Hand-over after my visit to the bench centrifuge builder. They need a swing-out rotor for four 750 mL bottles, for blood and cell-culture labs. Its buckets hang upright at rest and swing level at speed. They want 500 a year. It is a premium product: safety comes before cost.

**Performance**
- Top speed 4,500 rpm, set by their drive; at least 3,900 x g at the bottom of the sample.
- Bottles are 98 mm across with an R20 heel. Bottle, sample and lid weigh up to 1,000 g a place.
- 20,000 runs, often with only two opposite bottles filled.
- At most 10.5 kg with empty buckets.

**What it fits**
- Chamber 470 mm across, its floor 80 mm below the wide end of the shaft's cone.
- Shaft: cone 22 mm at the wide end, taper 1 in 3 on diameter, 20.5 mm long. Above it stands an M8 stud, 20 mm long, threaded for the last 17.
- Rotor recognition: sensors read 4 mm magnets on a 39 mm circle, level with the cone's wide end. There are twelve positions in 22.5 degree steps, with the quarter lines skipped. Our code is 1 1 0 0 1 0, twice round. It may be reassigned, so set it at assembly.
- Their bucket lid: mouth 109 mm across and 7.5 deep, two lugs 122 mm across, 20 wide, 3 thick.

**Handling**
- Fixed with their 6 mm hex key at 5 N m; some users reach 10. No loose parts. A stuck rotor must come off with the same key and no more effort than tightening took.
- Buckets go in and out without tools, even when held slightly turned. Empty, they settle within 5 degrees of upright.
- Use from -20 to 40 °C. Buckets are autoclaved at 121 °C; everything is wiped with neutral detergent and 70% ethanol.

Our own precision machining shop makes it. We have no shot peening.

# The design

**What the speed does to the load**

1. At 4,500 rpm, ω² = 471.2² = 222,000 /s². I allow 2,080 g a place: a bucket of about 980 g and 1,100 g of contents. With the centre of mass about 22 mm beyond the pivot, a place pulls 2.08 × 222,000 × 0.1385 = 64 kN, or 32 kN a pivot. As an upper bound I put all the mass at the sample's floor: 2.08 × 222,000 × 0.192 / 2 = 44 kN a pivot. The pivots decide this design.

**Radius and layout**

2. The target of 3,900 x g needs a radius of only 172 mm. With this bucket, the swing axis would then lie 97 mm from the centre and the swung rim 56 mm. The neck's half-width is 57.5 mm, so neighbouring buckets would collide on the diagonal. I put the swing axes at 116.5 mm and the floor at 192 mm. The rims then stop 76 mm from the centre and clear the yoke by about 6 mm. On the way, each bucket's inner lug comes to 116.5 − √(61² + 40.5²) = 43.3 mm from the centre and passes the yoke's core, which reaches 39.3, with 4 mm to spare.

3. A cross-shaped yoke has four arms with 11 mm waists, each ending in a fork. Each prong carries one pin, so facing pins of neighbouring arms share a swing axis. The bays are 126 mm wide for a 124 mm bucket belt.

4. The pins belong to the yoke and the slots to the bucket. The reverse loses: the bucket's belt is only 12 mm thick over its bore. An 18 mm shank held there would press on its mouth with 32,000 / (18 × 12) × (1 + 6 × 10.75 / 12) = 940 MPa, about twice the yield of 7075-T6.

**Pivots that carry 32 kN**

5. Each prong is 24 mm thick, which gives the shank 20.4 mm of bearing. The same sum gives 32,000 / (18 × 20.4) × (1 + 6 × 16.6 / 20.4) = 510 MPa at the seat's mouth. An aluminium yoke would save mass but would be at its yield there. I use 34CrNiMo6 at 38 HRC, yield about 1,050 MPa, and accept the weight.

6. In the arm, two pins at 45 degrees pull 2 × 32 × 0.707 = 45 kN. Over 11 × 35 mm that is 118 MPa; the fork's own mass raises it to an estimated 210. With only two bottles, the empty buckets pull 15.5 kN a pivot, so (32 − 15.5) × 0.707 = 11.7 kN bends each arm sideways. Straight 11 mm arms would close on a full bucket by 0.9 mm a side, where the gap is 0.4. The pins' ends would bear on it, with an estimated 680 MPa at the arm root and 490, about its yield, at the bucket's contact edge. The pull crosses the arm 82 mm from the centre. There the arm keeps its waist, and an R76 arc thickens it from there to the hub. Over those 40 mm it is as stiff as an even 18 mm bar, and closes by 11,700 × 0.707 × (40³ / 3 + 82 × 40² / 2) / (205,000 × 17,000) = 0.21 mm. The arc comes no nearer to the middle of the swing axis than the waist does, so a flat round lid loses no room. But the arc fills the corner between the arms up to 39 mm from the centre, which takes room from a lid with a tall top or with clips over the lugs.

7. The pins are hardened 17-4PH. Bending peaks about 6 mm below the shoulder: 44,000 × 8.3 / 573 = 640 MPa at the upper bound, against a yield of about 1,070. A ground R1.5 fillet joins shank and shoulder. The shank is 0.010 to 0.036 mm tight in its seat. A washer and an M8 screw in the fork's notch keep it from creeping out.

8. The 23.5 mm pin head bears on about 6.5 mm of slot: 32,000 / (23.5 × 6.5) = 210 MPa in the aluminium. The head falls off by 0.03 mm toward its end, so its edge doesn't dig in.

**A bucket that hangs itself and rights itself**

9. Two slots, open below and round at the top, drop over the pins. Ramps at 45 degrees on both sides of each slot catch a bucket held slightly turned. A rib in each slot's floor stands 0.4 mm from the pin's end and keeps the bucket central. A gutter around the rib sinks most of the slot's fillet behind the pin's end, so the head doesn't ride on it.

10. Springs or latches would add parts to wash. Instead the base is 18.5 mm thick, which puts the empty bucket's centre of mass an estimated 25.6 mm below the pins. With friction 0.17, it stops at 0.17 × 11.75 / 25.6 = 0.078, or 4.5 degrees from plumb. The base is coned at 40 degrees; as it swings, a square one would dip 82 mm below the cone's wide end and strike the chamber's floor at 80.

11. The wall is 4 mm: 64,000 / 1,307 mm² = 49 MPa in tension where it is whole. The gutters thin it to 2.4 mm, and beside the slots I estimate 185 MPa. The 100 mm bore has an R20 heel for the bottle.

**Getting on and off a cone that sticks**

12. The cone's slope is 1/6 a side, less than dry friction, so it grips. At 5 N m the clamp is 5,000 / 1.74 = 2.9 kN, and freeing the cone may take 1.8 kN. A plain nut would leave that to the user's arms or a puller.

13. So the nut has a collar shut under a flange. After seven turns (8.75 mm) the collar meets the flange with two turns left on the stud. Those jack the rotor up 2.5 mm. Breakaway needs about 1,830 × 1.91 = 3.5 N m.

14. The cone sits in a separate stainless hub. Bored in the yoke, it would be bare alloy steel that rusts when wiped. The hub's spigot is pressed 0.020 to 0.062 mm tight, to stay centred when the seat opens at speed. The shaft's cone ends 1.5 mm below the hub's top, so only the flanks seat.

15. An aluminium ring under the hub has all twelve magnet pockets. Six are filled, so the code is set at assembly. It repeats after half a turn, which keeps the balance.

**How each piece is made**

- Yoke: plasma-cut from plate sold quenched and tempered, ground, then milled while screwed down through its four fork holes. No heat treatment follows to distort it. Inside corners are large (R76 at the arm roots, R10 at the forks), edges are broken, and the fits are masked for phosphate and e-coat.
- Bucket: 7075 forged as a cup, aged to T6, turned all over, milled and hard anodised. From solid bar, over three quarters of the metal would become chips, 2,000 times a year. Sets are matched by mass.
- Pin: turned and tapped soft, hardened, then form-ground on shank, fillet, shoulder and head.
- Hub and nut: turned from 17-4PH bar sold aged; the nut's socket is broached.
- Pin washers, flange and code ring: turned and drilled.
- Bought: eight M8 x 16, four M4 x 16 and three M2.5 x 6 countersunk screws, a bronze ISO 7089 thrust washer, six samarium cobalt magnets.

**Order of assembly**

1. Press in the pins from the bucket side; fit washers and screws from the notches. Every screw gets locking compound.
2. Press in the hub from below.
3. Bond the magnets in their ring; screw ring and hub to the yoke.
4. Drop in thrust washer and nut; screw on the flange.
5. Balance, grease the pins, hang the buckets, proof-spin with all four places loaded.

**Check against the brief**

- 3,900 x g: met, 222,000 × 0.192 / 9.81 = 4,345 x g at the bucket's floor; a bottle with a 5 mm bottom still gives its sample 4,230.
- Contents of 1,000 g at 4,500 rpm: to be tested in the proof spin; the sums allow 1,100 g.
- Bottle: met; bore 100 mm with R20 heel. Lid: mouth and lugs have its sizes, but its outline isn't given, so its room between the arms and past the yoke's core, as it swings and at speed, is to be tested. If it touches, the swing axes must move outward.
- 10.5 kg: met, 10.2 kg.
- Chamber: met; on their way out the buckets reach 427 mm across and 70.5 mm below the cone's wide end.
- Shaft and sensors: met, with magnets flush in the cone's end plane.
- 6 mm key: met, with a socket 6.1 mm across flats and 9 mm deep. Nothing loose: met after 5 N m; after 10, it rests on the flange screws' thin margin below.
- Release with no more effort than tightening: to be tested. I estimate 3.5 N m after 5, and 7 after 10. The flange screws hold about 4 kN against up to 3.7, which is little margin. On a cone that sticks harder, 10 N m would put 10,000 / 1.91 = 5.2 kN on them, so the flange needs more or larger screws before release.
- Hanging without tools: met. Catching a turned bucket: to be tested; I expect up to about 18 degrees.
- Upright within 5 degrees: 4.5 on greased pins, to be tested; dry pins will miss it, and wiping with ethanol takes the grease off. The pins need a lasting dry-film lubricant, or the builder must agree to greasing after each cleaning.
- 20,000 runs: to be tested. With all four places full nothing should yield, but the pins may reach 0.6 of their yield, and local peaks at the pin seats may reach 870 MPa. The fatigue life of both, unpeened, and of the hard-anodised bucket beside its slots has yet to be worked out.
- Two bottles only: to be tested, in a two-bottle spin before release. The pins' ends should move 0.21 mm toward the full buckets, about half of their gap, with an estimated 320 MPa in the arms. All four buckets must hang in every run. If the empty ones are left off, 32 × 0.707 = 22.6 kN bends each arm: 22,600 × 18 / (35 × 15² / 6) = 310 MPa where it is 15 mm thick. With the pull, and at the fork's corner, I estimate up to 500, against a yield of about 1,050. The pins' ends then move about 0.4 mm and may just touch the full buckets. The yoke must carry a warning against this, which isn't in the model yet.
- Temperature, autoclave and cleaning: to be tested. Bleach attacks both coatings, and the yoke must be wiped dry.
- Premium cost: not costed.
- 500 a year from our own shop: not shown; the machine hours per rotor must be added up.

design.py (build123d, millimetres) builds the pieces and their assembly, and ends with product, the parts list, where each made piece names the folder of its shop programs. Its other words: bodies: what moves as one, the first standing still; joins: how the copies of a body hold; joints: a tree, each at 0 in the pose drawn; after: joints that move first; holds_by: the pair that keeps a setting, or hand, or load; stops: copies that meet at the end of a range; followers: pushed along until they touch; order: each copy with the way it comes from, and how far; show: about six seconds of the product at work; stands: false if it is held, hung or bolted down; mounted: what a wall, door or bench holds; comes_out: pulls right out; part_of: the larger machine; carries: the load of its use; yearly: how many are made in a year; spec: the ratings, loads, sizes and flows of such a product; turn: leaves its place by turning; tolerances: datums, sizes and fits that matter, by piece.

FILE: design.py
"""Swing-out centrifuge rotor, 4 x 750 mL: a yoke with eight pins, four buckets, a cone hub and a captive nut."""
from math import radians, sqrt, tan

from build123d import *


PLACES = 4
RATED_RADIUS, RATED_RPM = 192, 4500
BREAK = 0.5
PITCH = {2.5: 0.45, 4: 0.7, 8: 1.25}  # ISO 261 coarse threads
TAP_DRILL = {2.5: 2.05, 4: 3.3, 8: 6.8}
CLEARANCE = {2.5: 2.7, 4: 4.3, 8: 8.5}
HEAD_D = {2.5: 5.6, 4: 8.96, 8: 16.8}  # countersunk heads, to the sharp edge: M2.5 and M4 to ISO 10642, M8 to DIN 7991
HEAD_RIM = {8: 0.4}  # DIN 7991 M8 is 16 across and 4.4 high
KEY_AF = {2.5: 1.5, 4: 2.5, 8: 5}

# Yoke
YOKE_D, YOKE_T, YOKE_CHAMFER = 320, 35, 0.8
ARM_W, BAY_W, PRONG_W = 11, 126, 24  # the arm at its waist
ROOT_R, FORK_R, TIP_R, HEEL_R = 76, 10, 4, 1.5  # the root's arc stiffens the arms for runs with two bottles
NOTCH_AT, NOTCH_R = 133.5, 9
FORK_HOLE_D, FORK_HOLE_AT = 10, 120
SWING_AT = 116.5

# Trunnion pin, washer and screw
PIN_D, PIN_HEAD, PIN_NECK_D, PIN_PROUD, PIN_NOSE_R = 23.5, 7.5, 22.5, 8.5, 1
CROWN, CROWN_L = 0.03, 3  # the head falls off toward its end, so that its edge doesn't dig into the bucket
SEAT_D, PRESS, SHANK_BAND = 18, 0.03, [-0.002, 0.006]  # bored H7 seat and ground s5 shank
SHANK_L, LEAD_IN = PRONG_W - 0.5, 1.5
PIN_FILLET = 1.5  # ground with the shank, without a relief
SEAT_CHAMFER = PIN_FILLET + 0.1  # clears the fillet
PIN_SCREW, PIN_SCREW_L, PIN_THREAD, PIN_DRILLED = 8, 16, 13, 17  # lengths
WASHER_D, WASHER_T, WASHER_CHAMFER = 22, 5.5, 0.8

# Tie-down nut for the motor shaft's M8 stud, with its flange and thrust washer
STEM_D, STEM_H = 12.5, 20
SOCKET_AF, SOCKET_DEEP, SOCKET_PILOT, SOCKET_MOUTH = 6.1, 9, 6, 9  # for a 6 mm key, ISO 2936
STUD, NUT_TURNS, JACK_TURNS = 8, 7, 2  # the collar meets the flange with two turns still on the stud
NUT_THREAD, NUT_DRILLED = (NUT_TURNS + JACK_TURNS + 2) * PITCH[STUD], 18
COLLAR_D, COLLAR_T, THRUST_T, CHAMBER_D = 16, 4, 1.6, 16.2
THRUST_BORE = 8.4  # the thrust washer is ISO 7089 size 8
RECESS_D, FLANGE_T, FLANGE_BORE = 26.5, 2.5, 13
FLANGE_D = RECESS_D - 0.1
FLANGE_SCREW, FLANGE_SCREW_L, FLANGE_THREAD, FLANGE_DRILLED = 2.5, 6, 4.5, 6  # A4-80, to bear the jacking
FLANGE_SCREWS = PolarLocations(radius=10.2, count=3, start_angle=75).locations
NUT_LIFT = NUT_TURNS * PITCH[STUD]
NUT_SUNK = FLANGE_T + NUT_LIFT + COLLAR_T
NUT_L = NUT_SUNK + STEM_H
CHAMBER_DEEP = NUT_SUNK + THRUST_T

# Hub and code ring
HUB_D, HUB_T = 58, 5
SPIGOT_D, SPIGOT_L, HUB_SEAT_DEEP = 28, 13, 13.5
HUB_PRESS, SPIGOT_BAND = 0.05, [-0.009, 0.012]  # ISO 286 H7/t7: still tight when the seat opens at top speed
CONE_D, CONE_TAPER = 22, 1 / 3  # the motor shaft's cone, off which the nut jacks the rotor
FUNNEL_D = 15.5  # wider than the cone's small end, it leads the shaft's stud into its hole
RING_D, RING_T, RING_PLAY = 50, 4, 0.1
HUB_SCREW, HUB_SCREW_L, HUB_THREAD, HUB_DRILLED = 4, 16, 8.5, 11
TRACK_R, MAGNET_D, MAGNET_T, POCKET_D = 19.5, 4, 2, 4.2
CODE = (1, 1, 0, 0, 1, 0) * 2  # repeats after half a turn, for balance
HUB_SCREWS = PolarLocations(TRACK_R, PLACES).locations
POCKETS = [at for i, at in enumerate(PolarLocations(TRACK_R, 4 * PLACES).locations) if i % 4]

# Drive end of the centrifuge, which the rotor is clamped on: a shaft with the hub's cone and an ISO 261 M8 stud
STUD_L, STUD_THREAD = 20, 17
STUD_IN_NUT = BREAK + (NUT_TURNS + JACK_TURNS) * PITCH[STUD]
SHAFT_STUB, MOTOR_NECK_D, MOTOR_NECK_L = 8, 32, 6  # the motor is cut off that far below the cone
JOURNAL_D, JOURNAL_L, MOTOR_PLAY = 25, 3, 0.1
JOURNAL_Z = MOTOR_NECK_L / 2 - SHAFT_STUB

# Bucket, with heights from the swing axis
BORE_D, BODY_D, BELT_D, NECK_D, MOUTH_D = 100, 108, 124, 115, 109  # the bore takes round-heeled bottles and inserts to 99
RIM_Z, MOUTH_Z, SHOULDER_Z, LEDGE_Z, BELT_Z = 40.5, 33, 27, 10, -10
SHOULDER_R, BASE_R, MOUTH_R = 2, 27, 1
LUG_D, LUG_W, LUG_T, LUG_ROOT_R = 122, 20, 3, 3.5
FLATS_W = 116
FLOOR_Z = SWING_AT - RATED_RADIUS
FLOOR_R = 20  # a flat floor, rounded for the bottle's heel
BELT_ANGLE, WAIST_R = 40, 10  # the belt's underside
FLOOR_T, FOOT_D, FOOT_R, BASE_ANGLE = 18.5, 50, 5, 40  # a thick, coned base, whose weight rights the bucket
BASE_Z = FLOOR_Z - FLOOR_T
HEEL_Z = BASE_Z + (BODY_D - FOOT_D) / 2 * tan(radians(BASE_ANGLE))
SLOT_W, SLOT_L = PIN_D + 0.15, 15
FILM = 0.05  # hard anodising and grease between slot and pin
SIDE_PLAY = 0.4  # from the pin's end to the slot's floor
SLOT_FLOOR = BAY_W / 2 - PIN_PROUD - SIDE_PLAY
GUTTER_W, GUTTER_DEEP, SLOT_FILLET = 10, 1.7, 3  # sinks the fillet of the slot's wall behind the pin's end
RAMP_AT, RAMP_Z, RAMP_SLOPE = 15, -10, 45  # that many degrees to each side, ramps lead the pin into its slot
RAMP_L, RAMP_W, RAMP_FILLET = 30, 20, 2
WAIST_Z = BELT_Z - (BELT_D - BODY_D) / 2 * tan(radians(BELT_ANGLE))

# Heights in the product
SWING_Z = -BASE_Z
TOP_Z, UNDER_Z = SWING_Z + YOKE_T / 2, SWING_Z - YOKE_T / 2
RING_Z = UNDER_Z - HUB_T - RING_T
STUD_TIP = TOP_Z - NUT_SUNK + STUD_IN_NUT - RING_Z  # above the cone's wide end


def rounded(corners):
    """A face with the corners (x, y) or (x, y, radius)."""
    with BuildSketch() as sketch:
        with BuildLine():
            Polyline([corner[:2] for corner in corners], close=True)
        make_face()
        for x, y, radius in (corner for corner in corners if len(corner) == 3):
            fillet(sketch.vertices().sort_by_distance((x, y, 0))[0], radius)
    face = sketch.face()
    return face if face.normal_at().Z > 0 else -face


def tapped_hole(size, thread, drilled):
    """The room of a blind tapped hole, from z = 0 down."""
    core = TAP_DRILL[size] / 2
    with BuildPart() as hole:
        with BuildSketch(Plane.XZ):
            add(rounded([(0, 0), (size / 2, 0), (size / 2, -thread), (core, -thread), (core, -drilled),
                         (0, -drilled - core * tan(radians(20)))]))
        revolve(axis=Axis.Z)
    return hole.part


def rims(part, diameter):
    """The circular edges of that diameter."""
    return part.edges().filter_by(GeomType.CIRCLE).filter_by(lambda edge: abs(2 * edge.radius - diameter) < 1e-3)


# At each place x points outward and y along the swing axis; at each pin seat z points at the bucket.
BAYS = PolarLocations(SWING_AT, PLACES, 180 / PLACES).locations
PIN_SEATS = [bay * Pos(0, side * BAY_W / 2) * Rot(side * 90, 0, 0) for bay in BAYS for side in (1, -1)]
FORK_HOLES = PolarLocations(FORK_HOLE_AT, PLACES).locations


def yoke_outline():
    """A disc less four bays for the buckets and four notches between the prongs."""
    arm, far = ARM_W / 2, YOKE_D / 4
    bay, notch = (width / sqrt(2) for width in (BAY_W, BAY_W + 2 * PRONG_W))
    bay_side = [(bay + arm, arm, FORK_R), (bay + far, far)]
    notch_side = [(NOTCH_AT, NOTCH_AT - notch, NOTCH_R), (notch + far, far)]
    with BuildSketch() as outline:
        Circle(YOKE_D / 2)
        with PolarLocations(0, PLACES):
            add(rounded([(arm, arm, ROOT_R)] + bay_side + [(y, x, *r) for x, y, *r in bay_side[::-1]]), mode=Mode.SUBTRACT)
            add(rounded(notch_side + [(x, -y, *r) for x, y, *r in notch_side[::-1]]), mode=Mode.SUBTRACT)
        for line, radius in ((bay, TIP_R), (notch, HEEL_R)):
            ends = [v for v in outline.vertices() if Vector(v).length > YOKE_D / 2 - 1e-3]
            fillet([v for v in ends if abs(abs(abs(v.X) - abs(v.Y)) - line) < 1e-3], radius)
    return outline.face()


def make_yoke():
    with BuildPart() as yoke:
        extrude(yoke_outline(), YOKE_T / 2, both=True)
        with Locations(FORK_HOLES):
            Hole(FORK_HOLE_D / 2)
        chamfer([edge for face in yoke.faces().filter_by(Axis.Z) for edge in face.outer_wire().edges()], YOKE_CHAMFER)
        with Locations(PIN_SEATS):
            Hole(SEAT_D / 2, PRONG_W + 1)
        chamfer(rims(yoke, SEAT_D).sort_by(lambda edge: edge.arc_center.length)[:len(PIN_SEATS)], SEAT_CHAMFER)
        with Locations((0, 0, YOKE_T / 2)):
            Hole(RECESS_D / 2, FLANGE_T)
            Hole(CHAMBER_D / 2, CHAMBER_DEEP)
            with Locations((0, 0, -FLANGE_T)), Locations(FLANGE_SCREWS):
                add(tapped_hole(FLANGE_SCREW, FLANGE_THREAD, FLANGE_DRILLED), mode=Mode.SUBTRACT)
        with Locations(Pos(Z=-YOKE_T / 2) * Rot(X=180)):
            Hole(SPIGOT_D / 2, HUB_SEAT_DEEP)
            with Locations((0, 0, -HUB_SEAT_DEEP)):
                CounterSinkHole(CLEARANCE[STUD] / 2, FUNNEL_D / 2, counter_sink_angle=90)
            with Locations(HUB_SCREWS):
                add(tapped_hole(HUB_SCREW, HUB_THREAD, HUB_DRILLED), mode=Mode.SUBTRACT)
        chamfer(rims(yoke, SPIGOT_D).sort_by(Axis.Z)[0], YOKE_CHAMFER)
    return yoke.part


def pin_shank(stock=0):
    """From the lead-in out along the shoulder, which lies at 0; stock is left for grinding."""
    shank = (SEAT_D + PRESS) / 2 + stock
    return [(shank, LEAD_IN - SHANK_L), (shank, -stock, PIN_FILLET - stock), (PIN_NECK_D / 2, -stock)]


def pin_head(stock=0):
    """The face that the bucket swings on."""
    head = PIN_D / 2 + stock
    return [(head, PIN_PROUD - PIN_HEAD), (head, PIN_PROUD - CROWN_L), (head - CROWN, PIN_PROUD, PIN_NOSE_R),
            (head - 2 * PIN_NOSE_R, PIN_PROUD)]


def pin_profile(stock=0):
    return [(SEAT_D / 2 - BREAK, -SHANK_L), *pin_shank(stock), (PIN_NECK_D / 2, PIN_PROUD - PIN_HEAD - BREAK), *pin_head(stock)]


def make_pin():
    with BuildPart() as pin:
        with BuildSketch(Plane.XZ):
            add(rounded([(0, -SHANK_L), *pin_profile(), (0, PIN_PROUD)]))
        revolve(axis=Axis.Z)
        with Locations(Pos(Z=-SHANK_L) * Rot(X=180)):
            add(tapped_hole(PIN_SCREW, PIN_THREAD, PIN_DRILLED), mode=Mode.SUBTRACT)
        chamfer(rims(pin, PIN_SCREW).sort_by(Axis.Z)[0], BREAK)
    return pin.part


def make_pin_washer():
    with BuildPart() as washer:
        with BuildSketch():
            Circle(WASHER_D / 2)
        extrude(amount=WASHER_T)
        chamfer(washer.edges().sort_by(Axis.Z)[-1], WASHER_CHAMFER)
        with Locations((0, 0, WASHER_T)):
            CounterSinkHole(CLEARANCE[PIN_SCREW] / 2, HEAD_D[PIN_SCREW] / 2, counter_sink_angle=90)
    return washer.part


NUT_PROFILE = [(STEM_D / 2 - BREAK, NUT_L), (STEM_D / 2, NUT_L - BREAK), (STEM_D / 2, COLLAR_T),
               (COLLAR_D / 2, COLLAR_T), (COLLAR_D / 2, 0)]


def make_tie_down_nut():
    with BuildPart() as nut:
        with BuildSketch(Plane.XZ):
            add(rounded([(0, NUT_L), *NUT_PROFILE, (0, 0)]))
        revolve(axis=Axis.Z)
        with Locations(Rot(X=180)):
            add(tapped_hole(STUD, NUT_THREAD, NUT_DRILLED), mode=Mode.SUBTRACT)
        chamfer(rims(nut, STUD).sort_by(Axis.Z)[0], BREAK)
        with Locations((0, 0, NUT_L)):
            CounterSinkHole(SOCKET_PILOT / 2, SOCKET_MOUTH / 2, counter_sink_angle=90)
        with BuildSketch(Plane.XY.offset(NUT_L)):
            RegularPolygon(SOCKET_AF / 2, 6, major_radius=False)
        extrude(amount=-SOCKET_DEEP, mode=Mode.SUBTRACT)
    return nut.part


def make_thrust_washer():
    with BuildPart() as washer:
        with BuildSketch():
            Circle(COLLAR_D / 2)
            Circle(THRUST_BORE / 2, mode=Mode.SUBTRACT)
        extrude(amount=THRUST_T)
    return washer.part


def make_flange():
    with BuildPart() as flange:
        with BuildSketch():
            Circle(FLANGE_D / 2)
            Circle(FLANGE_BORE / 2, mode=Mode.SUBTRACT)
        extrude(amount=-FLANGE_T)
        with Locations(FLANGE_SCREWS):
            CounterSinkHole(CLEARANCE[FLANGE_SCREW] / 2, HEAD_D[FLANGE_SCREW] / 2, counter_sink_angle=90)
    return flange.part


NOSE_Z = -HUB_T - RING_T
CONE_TOP_D = CONE_D - CONE_TAPER * (SPIGOT_L - NOSE_Z)
HUB_UPPER = [(SPIGOT_D / 2 - BREAK, SPIGOT_L), ((SPIGOT_D + HUB_PRESS) / 2, SPIGOT_L - LEAD_IN),
             ((SPIGOT_D + HUB_PRESS) / 2, 0, BREAK), (HUB_D / 2 - BREAK, 0), (HUB_D / 2, -BREAK)]
HUB_LOWER = [((SPIGOT_D - RING_PLAY) / 2 - BREAK, NOSE_Z), ((SPIGOT_D - RING_PLAY) / 2, NOSE_Z + BREAK),
             ((SPIGOT_D - RING_PLAY) / 2, -HUB_T, BREAK), (HUB_D / 2 - BREAK, -HUB_T), (HUB_D / 2, BREAK - HUB_T)]
HUB_CONE = [(CONE_D / 2 + BREAK, NOSE_Z), ((CONE_D - CONE_TAPER * BREAK) / 2, NOSE_Z + BREAK), (CONE_TOP_D / 2, SPIGOT_L)]


def make_hub():
    with BuildPart() as hub:
        with BuildSketch(Plane.XZ):
            add(rounded(HUB_UPPER + HUB_LOWER[::-1] + HUB_CONE))
        revolve(axis=Axis.Z)
        with Locations(HUB_SCREWS):
            Hole(CLEARANCE[HUB_SCREW] / 2)
    return hub.part


def make_code_ring():
    """Its face, at z = 0, looks at the centrifuge's sensors."""
    with BuildPart() as ring:
        with BuildSketch():
            Circle(RING_D / 2)
            Circle(SPIGOT_D / 2, mode=Mode.SUBTRACT)
        extrude(amount=-RING_T)
        chamfer([rims(ring, RING_D).sort_by(Axis.Z)[-1], rims(ring, SPIGOT_D).sort_by(Axis.Z)[0]], BREAK)
        with Locations(HUB_SCREWS):
            CounterSinkHole(CLEARANCE[HUB_SCREW] / 2, HEAD_D[HUB_SCREW] / 2, counter_sink_angle=90)
        with Locations(POCKETS):
            Hole(POCKET_D / 2, MAGNET_T)
    return ring.part


BUCKET_LOWER = [(FOOT_D / 2 - FOOT_R, BASE_Z), (FOOT_D / 2, BASE_Z, FOOT_R), (BODY_D / 2, HEEL_Z, BASE_R),
                (BODY_D / 2, WAIST_Z, WAIST_R), (BELT_D / 2, BELT_Z)]
BUCKET_UPPER = [(LUG_D / 2, RIM_Z), (LUG_D / 2, RIM_Z - LUG_T), (NECK_D / 2, RIM_Z - LUG_T),
                (NECK_D / 2, SHOULDER_Z), (BELT_D / 2, SHOULDER_Z, SHOULDER_R)]
BUCKET_INSIDE = [(MOUTH_D / 2 + BREAK, RIM_Z), (MOUTH_D / 2, RIM_Z - BREAK), (MOUTH_D / 2, MOUTH_Z, MOUTH_R),
                 (BORE_D / 2 + BREAK, MOUTH_Z), (BORE_D / 2, MOUTH_Z - BREAK),
                 (BORE_D / 2, FLOOR_Z, FLOOR_R)]


def rim_outline():
    """The neck with its two bayonet lugs for a lid."""
    with BuildSketch() as outline:
        Circle(NECK_D / 2)
        Rectangle(BELT_D + 2, LUG_W)
        fillet([v for v in outline.vertices() if abs(v.X) < NECK_D / 2], LUG_ROOT_R)
    return outline.face()


def slot_path(inset):
    """A line that far inside the slot's wall: up one guide, over the round end that rests on the pin, and down the other."""
    half, centre = SLOT_W / 2 - inset, (PIN_D - SLOT_W) / 2 + FILM
    with BuildLine() as path:
        Line((half, -SLOT_L), (half, centre))
        CenterArc((0, centre), half, 0, 180)
        Line((-half, centre), (-half, -SLOT_L))
    return path.wire()


def ramp_path(side):
    """The middle of the room under a ramp, from its foot up into the slot."""
    with BuildLine() as path:
        Line((side * RAMP_L * 3 / 4, -RAMP_W / 2), (-side * RAMP_L / 4, -RAMP_W / 2))
    return Pos(Y=RAMP_Z) * Rot(Z=-side * RAMP_SLOPE) * path.wire()


def ramp(side):
    """Its floor is tangent to the body, so that a bucket hung a little turned passes the pin's flat end."""
    with BuildPart() as room:
        with BuildSketch(Plane.XZ.offset(SLOT_FLOOR)):
            SlotArc(ramp_path(side), RAMP_W)
        extrude(amount=PIN_PROUD)
        fillet(room.faces().sort_by(Axis.Y)[-1].edges(), RAMP_FILLET)
    return Rot(Z=side * RAMP_AT) * room.part


def slot():
    """The room for one pin: a gutter along the wall, and the floor within it."""
    with BuildPart() as room:
        with BuildSketch(Plane.XZ.offset(SLOT_FLOOR - GUTTER_DEEP)):
            SlotArc(slot_path(GUTTER_W / 2), GUTTER_W)
        extrude(amount=PIN_PROUD + GUTTER_DEEP)
        fillet(room.faces().sort_by(Axis.Y)[-1].edges(), SLOT_FILLET)
        with BuildSketch(Plane.XZ.offset(SLOT_FLOOR)):
            SlotCenterPoint((0, -SLOT_L), (0, 0), SLOT_W - GUTTER_W)
        extrude(amount=PIN_PROUD)
    return room.part


def make_bucket():
    with BuildPart() as bucket:
        with BuildSketch(Plane.XZ):
            add(rounded([(0, BASE_Z), *BUCKET_LOWER, *BUCKET_UPPER[::-1], (0, RIM_Z)]))
            add(rounded([(0, RIM_Z), *BUCKET_INSIDE, (0, FLOOR_Z)]), mode=Mode.SUBTRACT)
        revolve(axis=Axis.Z)
        with BuildSketch(Plane.XY.offset(RIM_Z)):
            Circle(BELT_D)
            add(rim_outline(), mode=Mode.SUBTRACT)
        extrude(amount=-LUG_T, mode=Mode.SUBTRACT)
        with BuildSketch(Plane.XY.offset(LEDGE_Z)):  # flats under the lugs
            Circle(BELT_D)
            Rectangle(FLATS_W, BELT_D + 2, mode=Mode.SUBTRACT)
        extrude(amount=SHOULDER_Z - LEDGE_Z, mode=Mode.SUBTRACT)
        with PolarLocations(0, 2):
            add([slot(), ramp(1), ramp(-1)], mode=Mode.SUBTRACT)
    return bucket.part


def make_screw(size, length):
    """A countersunk socket screw, from the top of its head down."""
    shank, head, tip = size / 2, HEAD_D[size] / 2, size / 10
    with BuildPart() as screw:
        with BuildSketch(Plane.XZ):
            add(rounded([(0, 0), (head, 0), (shank, shank - head), (shank, tip - length), (shank - tip, -length), (0, -length)]))
        revolve(axis=Axis.Z)
        if size in HEAD_RIM:
            Cylinder(head - HEAD_RIM[size], 3 * length, mode=Mode.INTERSECT)
        with BuildSketch():
            RegularPolygon(KEY_AF[size] / 2, 6, major_radius=False)
        extrude(amount=-0.44 * size, mode=Mode.SUBTRACT)
    return screw.part


def make_magnet():
    with BuildPart() as magnet:
        with BuildSketch():
            Circle(MAGNET_D / 2)
        extrude(amount=-MAGNET_T)
    return magnet.part


def make_motor_shaft():
    """It belongs to the centrifuge. The cone's wide end lies at z = 0."""
    cone_l = STUD_TIP - STUD_L
    with BuildPart() as shaft:
        with BuildSketch(Plane.XZ):
            add(rounded([(0, -SHAFT_STUB), (CONE_D / 2, -SHAFT_STUB), (CONE_D / 2, 0), ((CONE_D - CONE_TAPER * cone_l) / 2, cone_l),
                         (STUD / 2, cone_l), (STUD / 2, STUD_TIP), (0, STUD_TIP)]))
        revolve(axis=Axis.Z)
        chamfer(rims(shaft, STUD).sort_by(Axis.Z)[-1], BREAK)
        with Locations((0, 0, JOURNAL_Z)):
            Cylinder(JOURNAL_D / 2, JOURNAL_L)
    return shaft.part


def make_motor_neck():
    """The top of the centrifuge's motor, in which the shaft turns."""
    with BuildPart() as neck:
        Cylinder(MOTOR_NECK_D / 2, MOTOR_NECK_L)
        Hole((CONE_D + MOTOR_PLAY) / 2)
        Cylinder((JOURNAL_D + MOTOR_PLAY) / 2, JOURNAL_L + MOTOR_PLAY, mode=Mode.SUBTRACT)
    return neck.part


LEVEL = Pos(Z=SWING_Z)
IN_NOTCH = Pos(Z=-PRONG_W) * Rot(X=180)
UNDER_HUB = Pos(Z=RING_Z) * Rot(X=180)

if __name__ == "__main__":
    pin, pin_washer, bucket, magnet = make_pin(), make_pin_washer(), make_bucket(), make_magnet()
    pin_screw = make_screw(PIN_SCREW, PIN_SCREW_L)
    hub_screw = make_screw(HUB_SCREW, HUB_SCREW_L)
    flange_screw = make_screw(FLANGE_SCREW, FLANGE_SCREW_L)
    assembly = Compound(children=[
        LEVEL * make_yoke(),  # Yoke-1
        *[LEVEL * seat * pin for seat in PIN_SEATS],  # Trunnion pin
        *[LEVEL * seat * IN_NOTCH * pin_washer for seat in PIN_SEATS],  # Pin washer
        *[LEVEL * seat * IN_NOTCH * Pos(Z=WASHER_T) * pin_screw for seat in PIN_SEATS],  # Pin screw
        Pos(Z=UNDER_Z) * make_hub(),  # Hub-1
        UNDER_HUB * make_code_ring(),  # Code ring-1
        *[UNDER_HUB * at * magnet for at, filled in zip(POCKETS, CODE) if filled],  # Magnet
        *[UNDER_HUB * at * hub_screw for at in HUB_SCREWS],  # Hub screw
        Pos(Z=TOP_Z - CHAMBER_DEEP) * make_thrust_washer(),  # Thrust washer-1
        Pos(Z=TOP_Z - NUT_SUNK) * make_tie_down_nut(),  # Tie-down nut-1
        Pos(Z=TOP_Z) * make_flange(),  # Flange-1
        *[Pos(Z=TOP_Z) * at * flange_screw for at in FLANGE_SCREWS],  # Flange screw
        *[LEVEL * bay * bucket for bay in BAYS],  # Bucket
        Pos(Z=RING_Z) * make_motor_shaft(),  # Motor shaft-1
        Pos(Z=RING_Z + JOURNAL_Z) * make_motor_neck(),  # Motor neck-1
    ])


def copies(piece, count):
    return [f"{piece}-{n + 1}" for n in range(count)]


def on_bucket(x, y, z):
    """A point of the first bucket, in the product."""
    return list((LEVEL * BAYS[0] * Pos(x, y, z)).position)


def all_buckets(move, value):
    return {f"bucket {n + 1}.{move}": value for n in range(PLACES)}


UP, DOWN = [0, 0, 1], [0, 0, -1]
PINS = [(n, Plane(seat).z_dir) for n, seat in enumerate(PIN_SEATS, 1)]
YOKE_SCREWS = copies("Hub screw", len(HUB_SCREWS)) + copies("Flange screw", len(FLANGE_SCREWS))
ROTOR = ["Yoke-1", "Hub-1", "Code ring-1", "Flange-1", "Thrust washer-1", *copies("Magnet", sum(CODE)), *YOKE_SCREWS,
         *(name for piece in ("Trunnion pin", "Pin washer", "Pin screw") for name in copies(piece, len(PINS)))]
ON_SPIGOT, ON_SHANK = [(SPIGOT_D + HUB_PRESS) / 2, 0, SPIGOT_L / 2], [(SEAT_D + PRESS) / 2, 0, -SHANK_L / 2]
NUT_OPEN, BUCKET_LIFT = 360 * NUT_TURNS, TOP_Z + 5
NUT_OFF, JACK_LIFT = NUT_OPEN + 360 * JACK_TURNS, JACK_TURNS * PITCH[STUD]
SWING_IN, SWING_OUT = -34.7, 90  # tipped inward a bucket meets the yoke's core; outward it has no stop, and speed levels it
PLACE_WEIGHT, BUCKET_WEIGHT = 20.4, 9.6  # newtons: the rated 2,080 g, and an empty bucket
PIN_RATING = 44000  # newtons: half of 2,080 g at the rated radius and speed
ROTOR_WEIGHT, FLOOR_BAR = 62, 42  # newtons without buckets, and the rated contents' pressure at top speed
ON_CONE, ON_STUD, ON_FLANGE = ["Hub-1", "Motor shaft-1"], ["Tie-down nut-1", "Motor shaft-1"], ["Flange-1", "Tie-down nut-1"]
DRIVE_END = {"bought": "drive end of the centrifuge", "prop": True, "material": "stainless steel 420", "finish": "stainless steel"}
BY_KEY = {"grip": "Tie-down nut-1", "at": [0, 0, TOP_Z + STEM_H], "hold": "Yoke-1", "source": "worked",
          "by": [["Tie-down nut-1", "Thrust washer-1"], ON_STUD]}
BY_RIM = {"grip": "Bucket-1", "at": on_bucket(NECK_D / 2, 0, RIM_Z), "hold": "Yoke-1", "source": "worked",
          "by": [["Bucket-1", "Trunnion pin-1"], ["Bucket-1", "Trunnion pin-2"], "weight"]}

product = {
    "name": "Swing-out centrifuge rotor, 4 x 750 mL",
    "yearly": 500,
    "part_of": "bench centrifuge",
    "stands": False,
    "mounted": ["Motor neck-1"],
    "pieces": {
        # The yoke is aircraft steel (AISI 4340) at 38 HRC: its slim prongs would yield in aluminium
        "Yoke": {"folder": "yoke", "material": "alloy steel 34CrNiMo6", "finish": "black paint"},
        "Bucket": {"folder": "bucket", "material": "aluminium 7075-T6", "finish": "black anodised"},
        "Trunnion pin": {"folder": "pin", "material": "stainless steel 17-4PH", "finish": "stainless steel"},
        "Pin washer": {"folder": "pin_washer", "material": "stainless steel 303", "finish": "stainless steel"},
        "Hub": {"folder": "hub", "material": "stainless steel 17-4PH", "finish": "stainless steel"},
        "Code ring": {"folder": "code_ring", "material": "aluminium 6061-T6", "finish": "aluminium"},
        "Tie-down nut": {"folder": "tie_down_nut", "material": "stainless steel 17-4PH", "finish": "stainless steel"},
        "Flange": {"folder": "flange", "material": "stainless steel 303", "finish": "stainless steel"},
        "Pin screw": {"bought": f"countersunk socket screw DIN 7991 M{PIN_SCREW}x{PIN_SCREW_L} A4",
                      "material": "stainless steel 316", "finish": "stainless steel",
                      "threads": [{"male": True, "d": PIN_SCREW, "pitch": PITCH[PIN_SCREW],
                                   "from": [0, 0, (PIN_SCREW - HEAD_D[PIN_SCREW]) / 2], "to": [0, 0, -PIN_SCREW_L]}]},
        "Hub screw": {"bought": f"ISO10642 M{HUB_SCREW}x{HUB_SCREW_L}", "material": "stainless steel 316", "finish": "stainless steel"},
        "Flange screw": {"bought": f"ISO10642 M{FLANGE_SCREW}x{FLANGE_SCREW_L}", "material": "stainless steel 316", "finish": "stainless steel"},
        "Thrust washer": {"bought": f"ISO7089 M{STUD}", "material": "phosphor bronze", "finish": "bronze"},
        "Magnet": {"bought": f"samarium cobalt disc magnet {MAGNET_D} x {MAGNET_T}", "finish": "nickel", "grams": 0.2},
        "Motor neck": DRIVE_END,
        "Motor shaft": {**DRIVE_END, "threads": [{"male": True, "d": STUD, "pitch": PITCH[STUD],
                                                  "from": [0, 0, STUD_TIP - STUD_THREAD], "to": [0, 0, STUD_TIP]}]},
    },
    "bodies": {"motor": ["Motor neck-1"], "shaft": ["Motor shaft-1"], "rotor": ROTOR, "nut": ["Tie-down nut-1"],
               **{f"bucket {n + 1}": [f"Bucket-{n + 1}"] for n in range(PLACES)}},
    "joins": [["Hub-1", "Yoke-1", "press"],
              *[[f"Trunnion pin-{n}", "Yoke-1", "press"] for n, _ in PINS],
              *[[name, "Code ring-1", "glue"] for name in copies("Magnet", sum(CODE))],
              # Thread-locking compound on every screw
              *[[f"Pin screw-{n}", f"Trunnion pin-{n}", "glue"] for n, _ in PINS],
              *[[name, "Yoke-1", "glue"] for name in YOKE_SCREWS]],
    "tolerances": {
        "Hub": {"datums": [[HUB_D / 2 - 2 * BREAK, 0, 0], ON_SPIGOT],
                "features": [{"at": ON_SPIGOT, "size": SPIGOT_BAND, "ra": 0.8}]},
        "Trunnion pin": {"datums": [ON_SHANK, [(PIN_NECK_D - BREAK) / 2, 0, 0]], "features": [{"at": ON_SHANK, "size": SHANK_BAND}]},
    },
    "joints": [
        {"name": "run", "type": "hinge", "on": "motor", "moves": "shaft", "at": [0, 0, RING_Z], "axis": UP},
        # The nut makes its last two turns on the stud against the flange, and lifts the rotor off the cone
        {"name": "tie-down", "type": "screw", "on": "shaft", "moves": "nut", "at": [0, 0, TOP_Z], "axis": UP,
         "pitch": PITCH[STUD], "range": [0, NUT_OFF], "comes_out": True},
        # Once it is off the stud, the captive nut leaves with the rotor
        {"name": "lift", "type": "slide", "on": "shaft", "moves": "rotor", "at": [0, 0, RING_Z], "axis": UP,
         "range": [0, STUD_TIP], "after": {"tie-down": NUT_OFF}, "comes_out": True, "holds_by": ON_CONE},
        # A bucket leaves along its own slots, so it lifts straight up only while it hangs plumb
        *[{"name": f"bucket {n}", "type": "turn-slide", "on": "rotor", "moves": f"bucket {n}",
           "at": list((LEVEL * bay).position), "axis": UP, "about": list(-Plane(bay).y_dir),
           "range": {"slide": [0, BUCKET_LIFT], "turn": [SWING_IN, SWING_OUT]}, "comes_out": True, "holds_by": "load"}
          for n, bay in enumerate(BAYS, 1)],
    ],
    "followers": [{"joint": "lift", "between": ON_FLANGE, "toward": -1}],
    "stops": [{"joint": "tie-down", "at": 0, "between": ["Tie-down nut-1", "Thrust washer-1"]},
              {"joint": "lift", "at": 0, "between": ON_CONE},
              *[{"joint": f"bucket {n}.slide", "at": 0, "between": [f"Bucket-{n}", f"Trunnion pin-{2 * n}"]}
                for n in range(1, PLACES + 1)],
              *[{"joint": f"bucket {n}.turn", "at": SWING_IN, "between": [f"Bucket-{n}", "Yoke-1"]} for n in range(1, PLACES + 1)]],
    "order": [
        {"put": ["Yoke-1"]},
        *[{"put": [f"{piece}-{n}"], "from": list(inward * side), "travel": travel}
          for piece, side, travel in (("Trunnion pin", 1, 30), ("Pin washer", -1, 10), ("Pin screw", -1, 20)) for n, inward in PINS],
        {"put": ["Hub-1"], "from": DOWN, "travel": 30},
        {"group": "code ring", "steps": [{"put": ["Code ring-1"]}, {"put": copies("Magnet", sum(CODE)), "from": DOWN, "travel": 10}]},
        {"put": ["@code ring"], "from": DOWN, "travel": 20},
        {"put": copies("Hub screw", len(HUB_SCREWS)), "from": DOWN, "travel": 30},
        {"put": ["Thrust washer-1"], "from": UP, "travel": 30},
        {"put": ["Tie-down nut-1"], "from": UP, "travel": 30},
        {"put": ["Flange-1"], "from": UP, "travel": 30},
        {"put": copies("Flange screw", len(FLANGE_SCREWS)), "from": UP, "travel": 30},
        {"put": ["Motor neck-1", "Motor shaft-1"], "from": DOWN, "travel": 45},
        {"put": copies("Bucket", PLACES), "from": UP, "travel": BUCKET_LIFT},
    ],
    "show": [
        {"move": {"tie-down": NUT_OFF, **all_buckets("slide", BUCKET_LIFT)}, "seconds": 1},
        {"move": {"tie-down": 0, **all_buckets("slide", 0)}, "seconds": 1},
        {"move": {"run": 360, **all_buckets("turn", SWING_OUT)}, "seconds": 2, "steady": True},
        {"move": {"run": 720}, "seconds": 1.2, "steady": True},
        {"move": {"run": 900, **all_buckets("turn", 0)}, "seconds": 1.3, "steady": True},
    ],
    "carries": [{"on": [name], "newtons": PLACE_WEIGHT - BUCKET_WEIGHT} for name in copies("Bucket", PLACES)],
    "spec": {
        "rpm": RATED_RPM, "rcf": 4346, "size": [313, 313, RIM_Z - BASE_Z], "grams": 10200,
        "mates": [["Tie-down nut-1", f"M{STUD}"]],
        # Samples stay in their bottles: only spills and cleaning wet the buckets, and 121 C is met at rest
        "wetted": copies("Bucket", PLACES), "meets": ["water", "ethanol", "autoclave"], "range_c": [-20, 121],
        "loads": [{"on": "Trunnion pin-1", "newtons": PIN_RATING, "way": list(Plane(BAYS[0]).x_dir),
                   "at": on_bucket(0, BAY_W / 2 - PIN_PROUD + PIN_HEAD / 2, 0)},
                  {"in": "Bucket-1", "bar": FLOOR_BAR},
                  {"joint": "tie-down", "newton_metres": 10}],  # a hand's full torque on the key
        "acts": [
            {"act": "lift the bare yoke onto the shaft", "joint": "lift", "from": STUD_TIP, "to": JACK_LIFT,
             "grip": "Yoke-1", "at": [BAY_W / 2, 0, SWING_Z], "hold": "Motor neck-1", "by": ["weight"],
             "curve": [[STUD_TIP, -ROTOR_WEIGHT], [JACK_LIFT + 1, -ROTOR_WEIGHT], [JACK_LIFT, 0]], "source": "worked"},
            {"act": "rotor fix, with a hex key", "joint": "tie-down", "from": NUT_OFF, "to": 0, **BY_KEY,
             "by": [*BY_KEY["by"], ON_FLANGE],
             "curve": [[NUT_OFF, 100], [NUT_OPEN + 20, 100], [NUT_OPEN, 20], [45, 30], [20, 2000], [0, 5000]]},
            {"act": "bucket hang", "joint": "bucket 1.slide", "from": BUCKET_LIFT, "to": 0, **BY_RIM,
             "curve": [[BUCKET_LIFT, -BUCKET_WEIGHT], [1, -BUCKET_WEIGHT], [0, 0]]},
            {"act": "tip the bucket to check its swing", "joint": "bucket 1.turn", "from": 0, "to": SWING_OUT, **BY_RIM,
             "curve": [[0, 0.2], [30, 2], [60, 3.3], [SWING_OUT, 3.7]]},
            {"act": "load a bottle", "mate": "750 ml bottle", "at": on_bucket(0, 0, MOUTH_Z), "hold": "Bucket-1",
             "by": ["weight"], "curve": [[0, -9], [MOUTH_Z - FLOOR_Z - 1, -9], [MOUTH_Z - FLOOR_Z, 0]], "source": "worked"},
            {"act": "turn the rotor to the next place", "joint": "run", "from": 0, "to": 360 / PLACES, "grip": "Yoke-1",
             "at": [FORK_HOLE_AT + FORK_HOLE_D, 0, TOP_Z], "by": ["grease in the motor's bearings"],
             "curve": [[0, 80], [10, 40], [360 / PLACES, 40]], "source": "worked"},  # the motor's drag is a guess
            {"act": "lift the bucket out", "joint": "bucket 1.slide", "from": 0, "to": BUCKET_LIFT, **BY_RIM,
             "curve": [[0, 0], [1, BUCKET_WEIGHT], [BUCKET_LIFT, BUCKET_WEIGHT]]},
            {"act": "rotor release, with a hex key", "joint": "tie-down", "from": 0, "to": NUT_OPEN, **BY_KEY,
             "curve": [[0, 4000], [20, 1500], [45, 30], [NUT_OPEN, 20]]},
            # The last two turns, in degrees and N mm: a dry cone breaks away, then the nut lifts the rotor's weight
            {"act": "jack the rotor off its cone, with a hex key", "joint": "tie-down", "from": NUT_OPEN, "to": NUT_OFF, **BY_KEY,
             "by": [ON_STUD, ON_FLANGE, ON_CONE, "weight"],
             "curve": [[NUT_OPEN, 20], [NUT_OPEN + 20, 3500], [NUT_OPEN + 45, 120], [NUT_OFF, 120]]},
        ],
    },
}
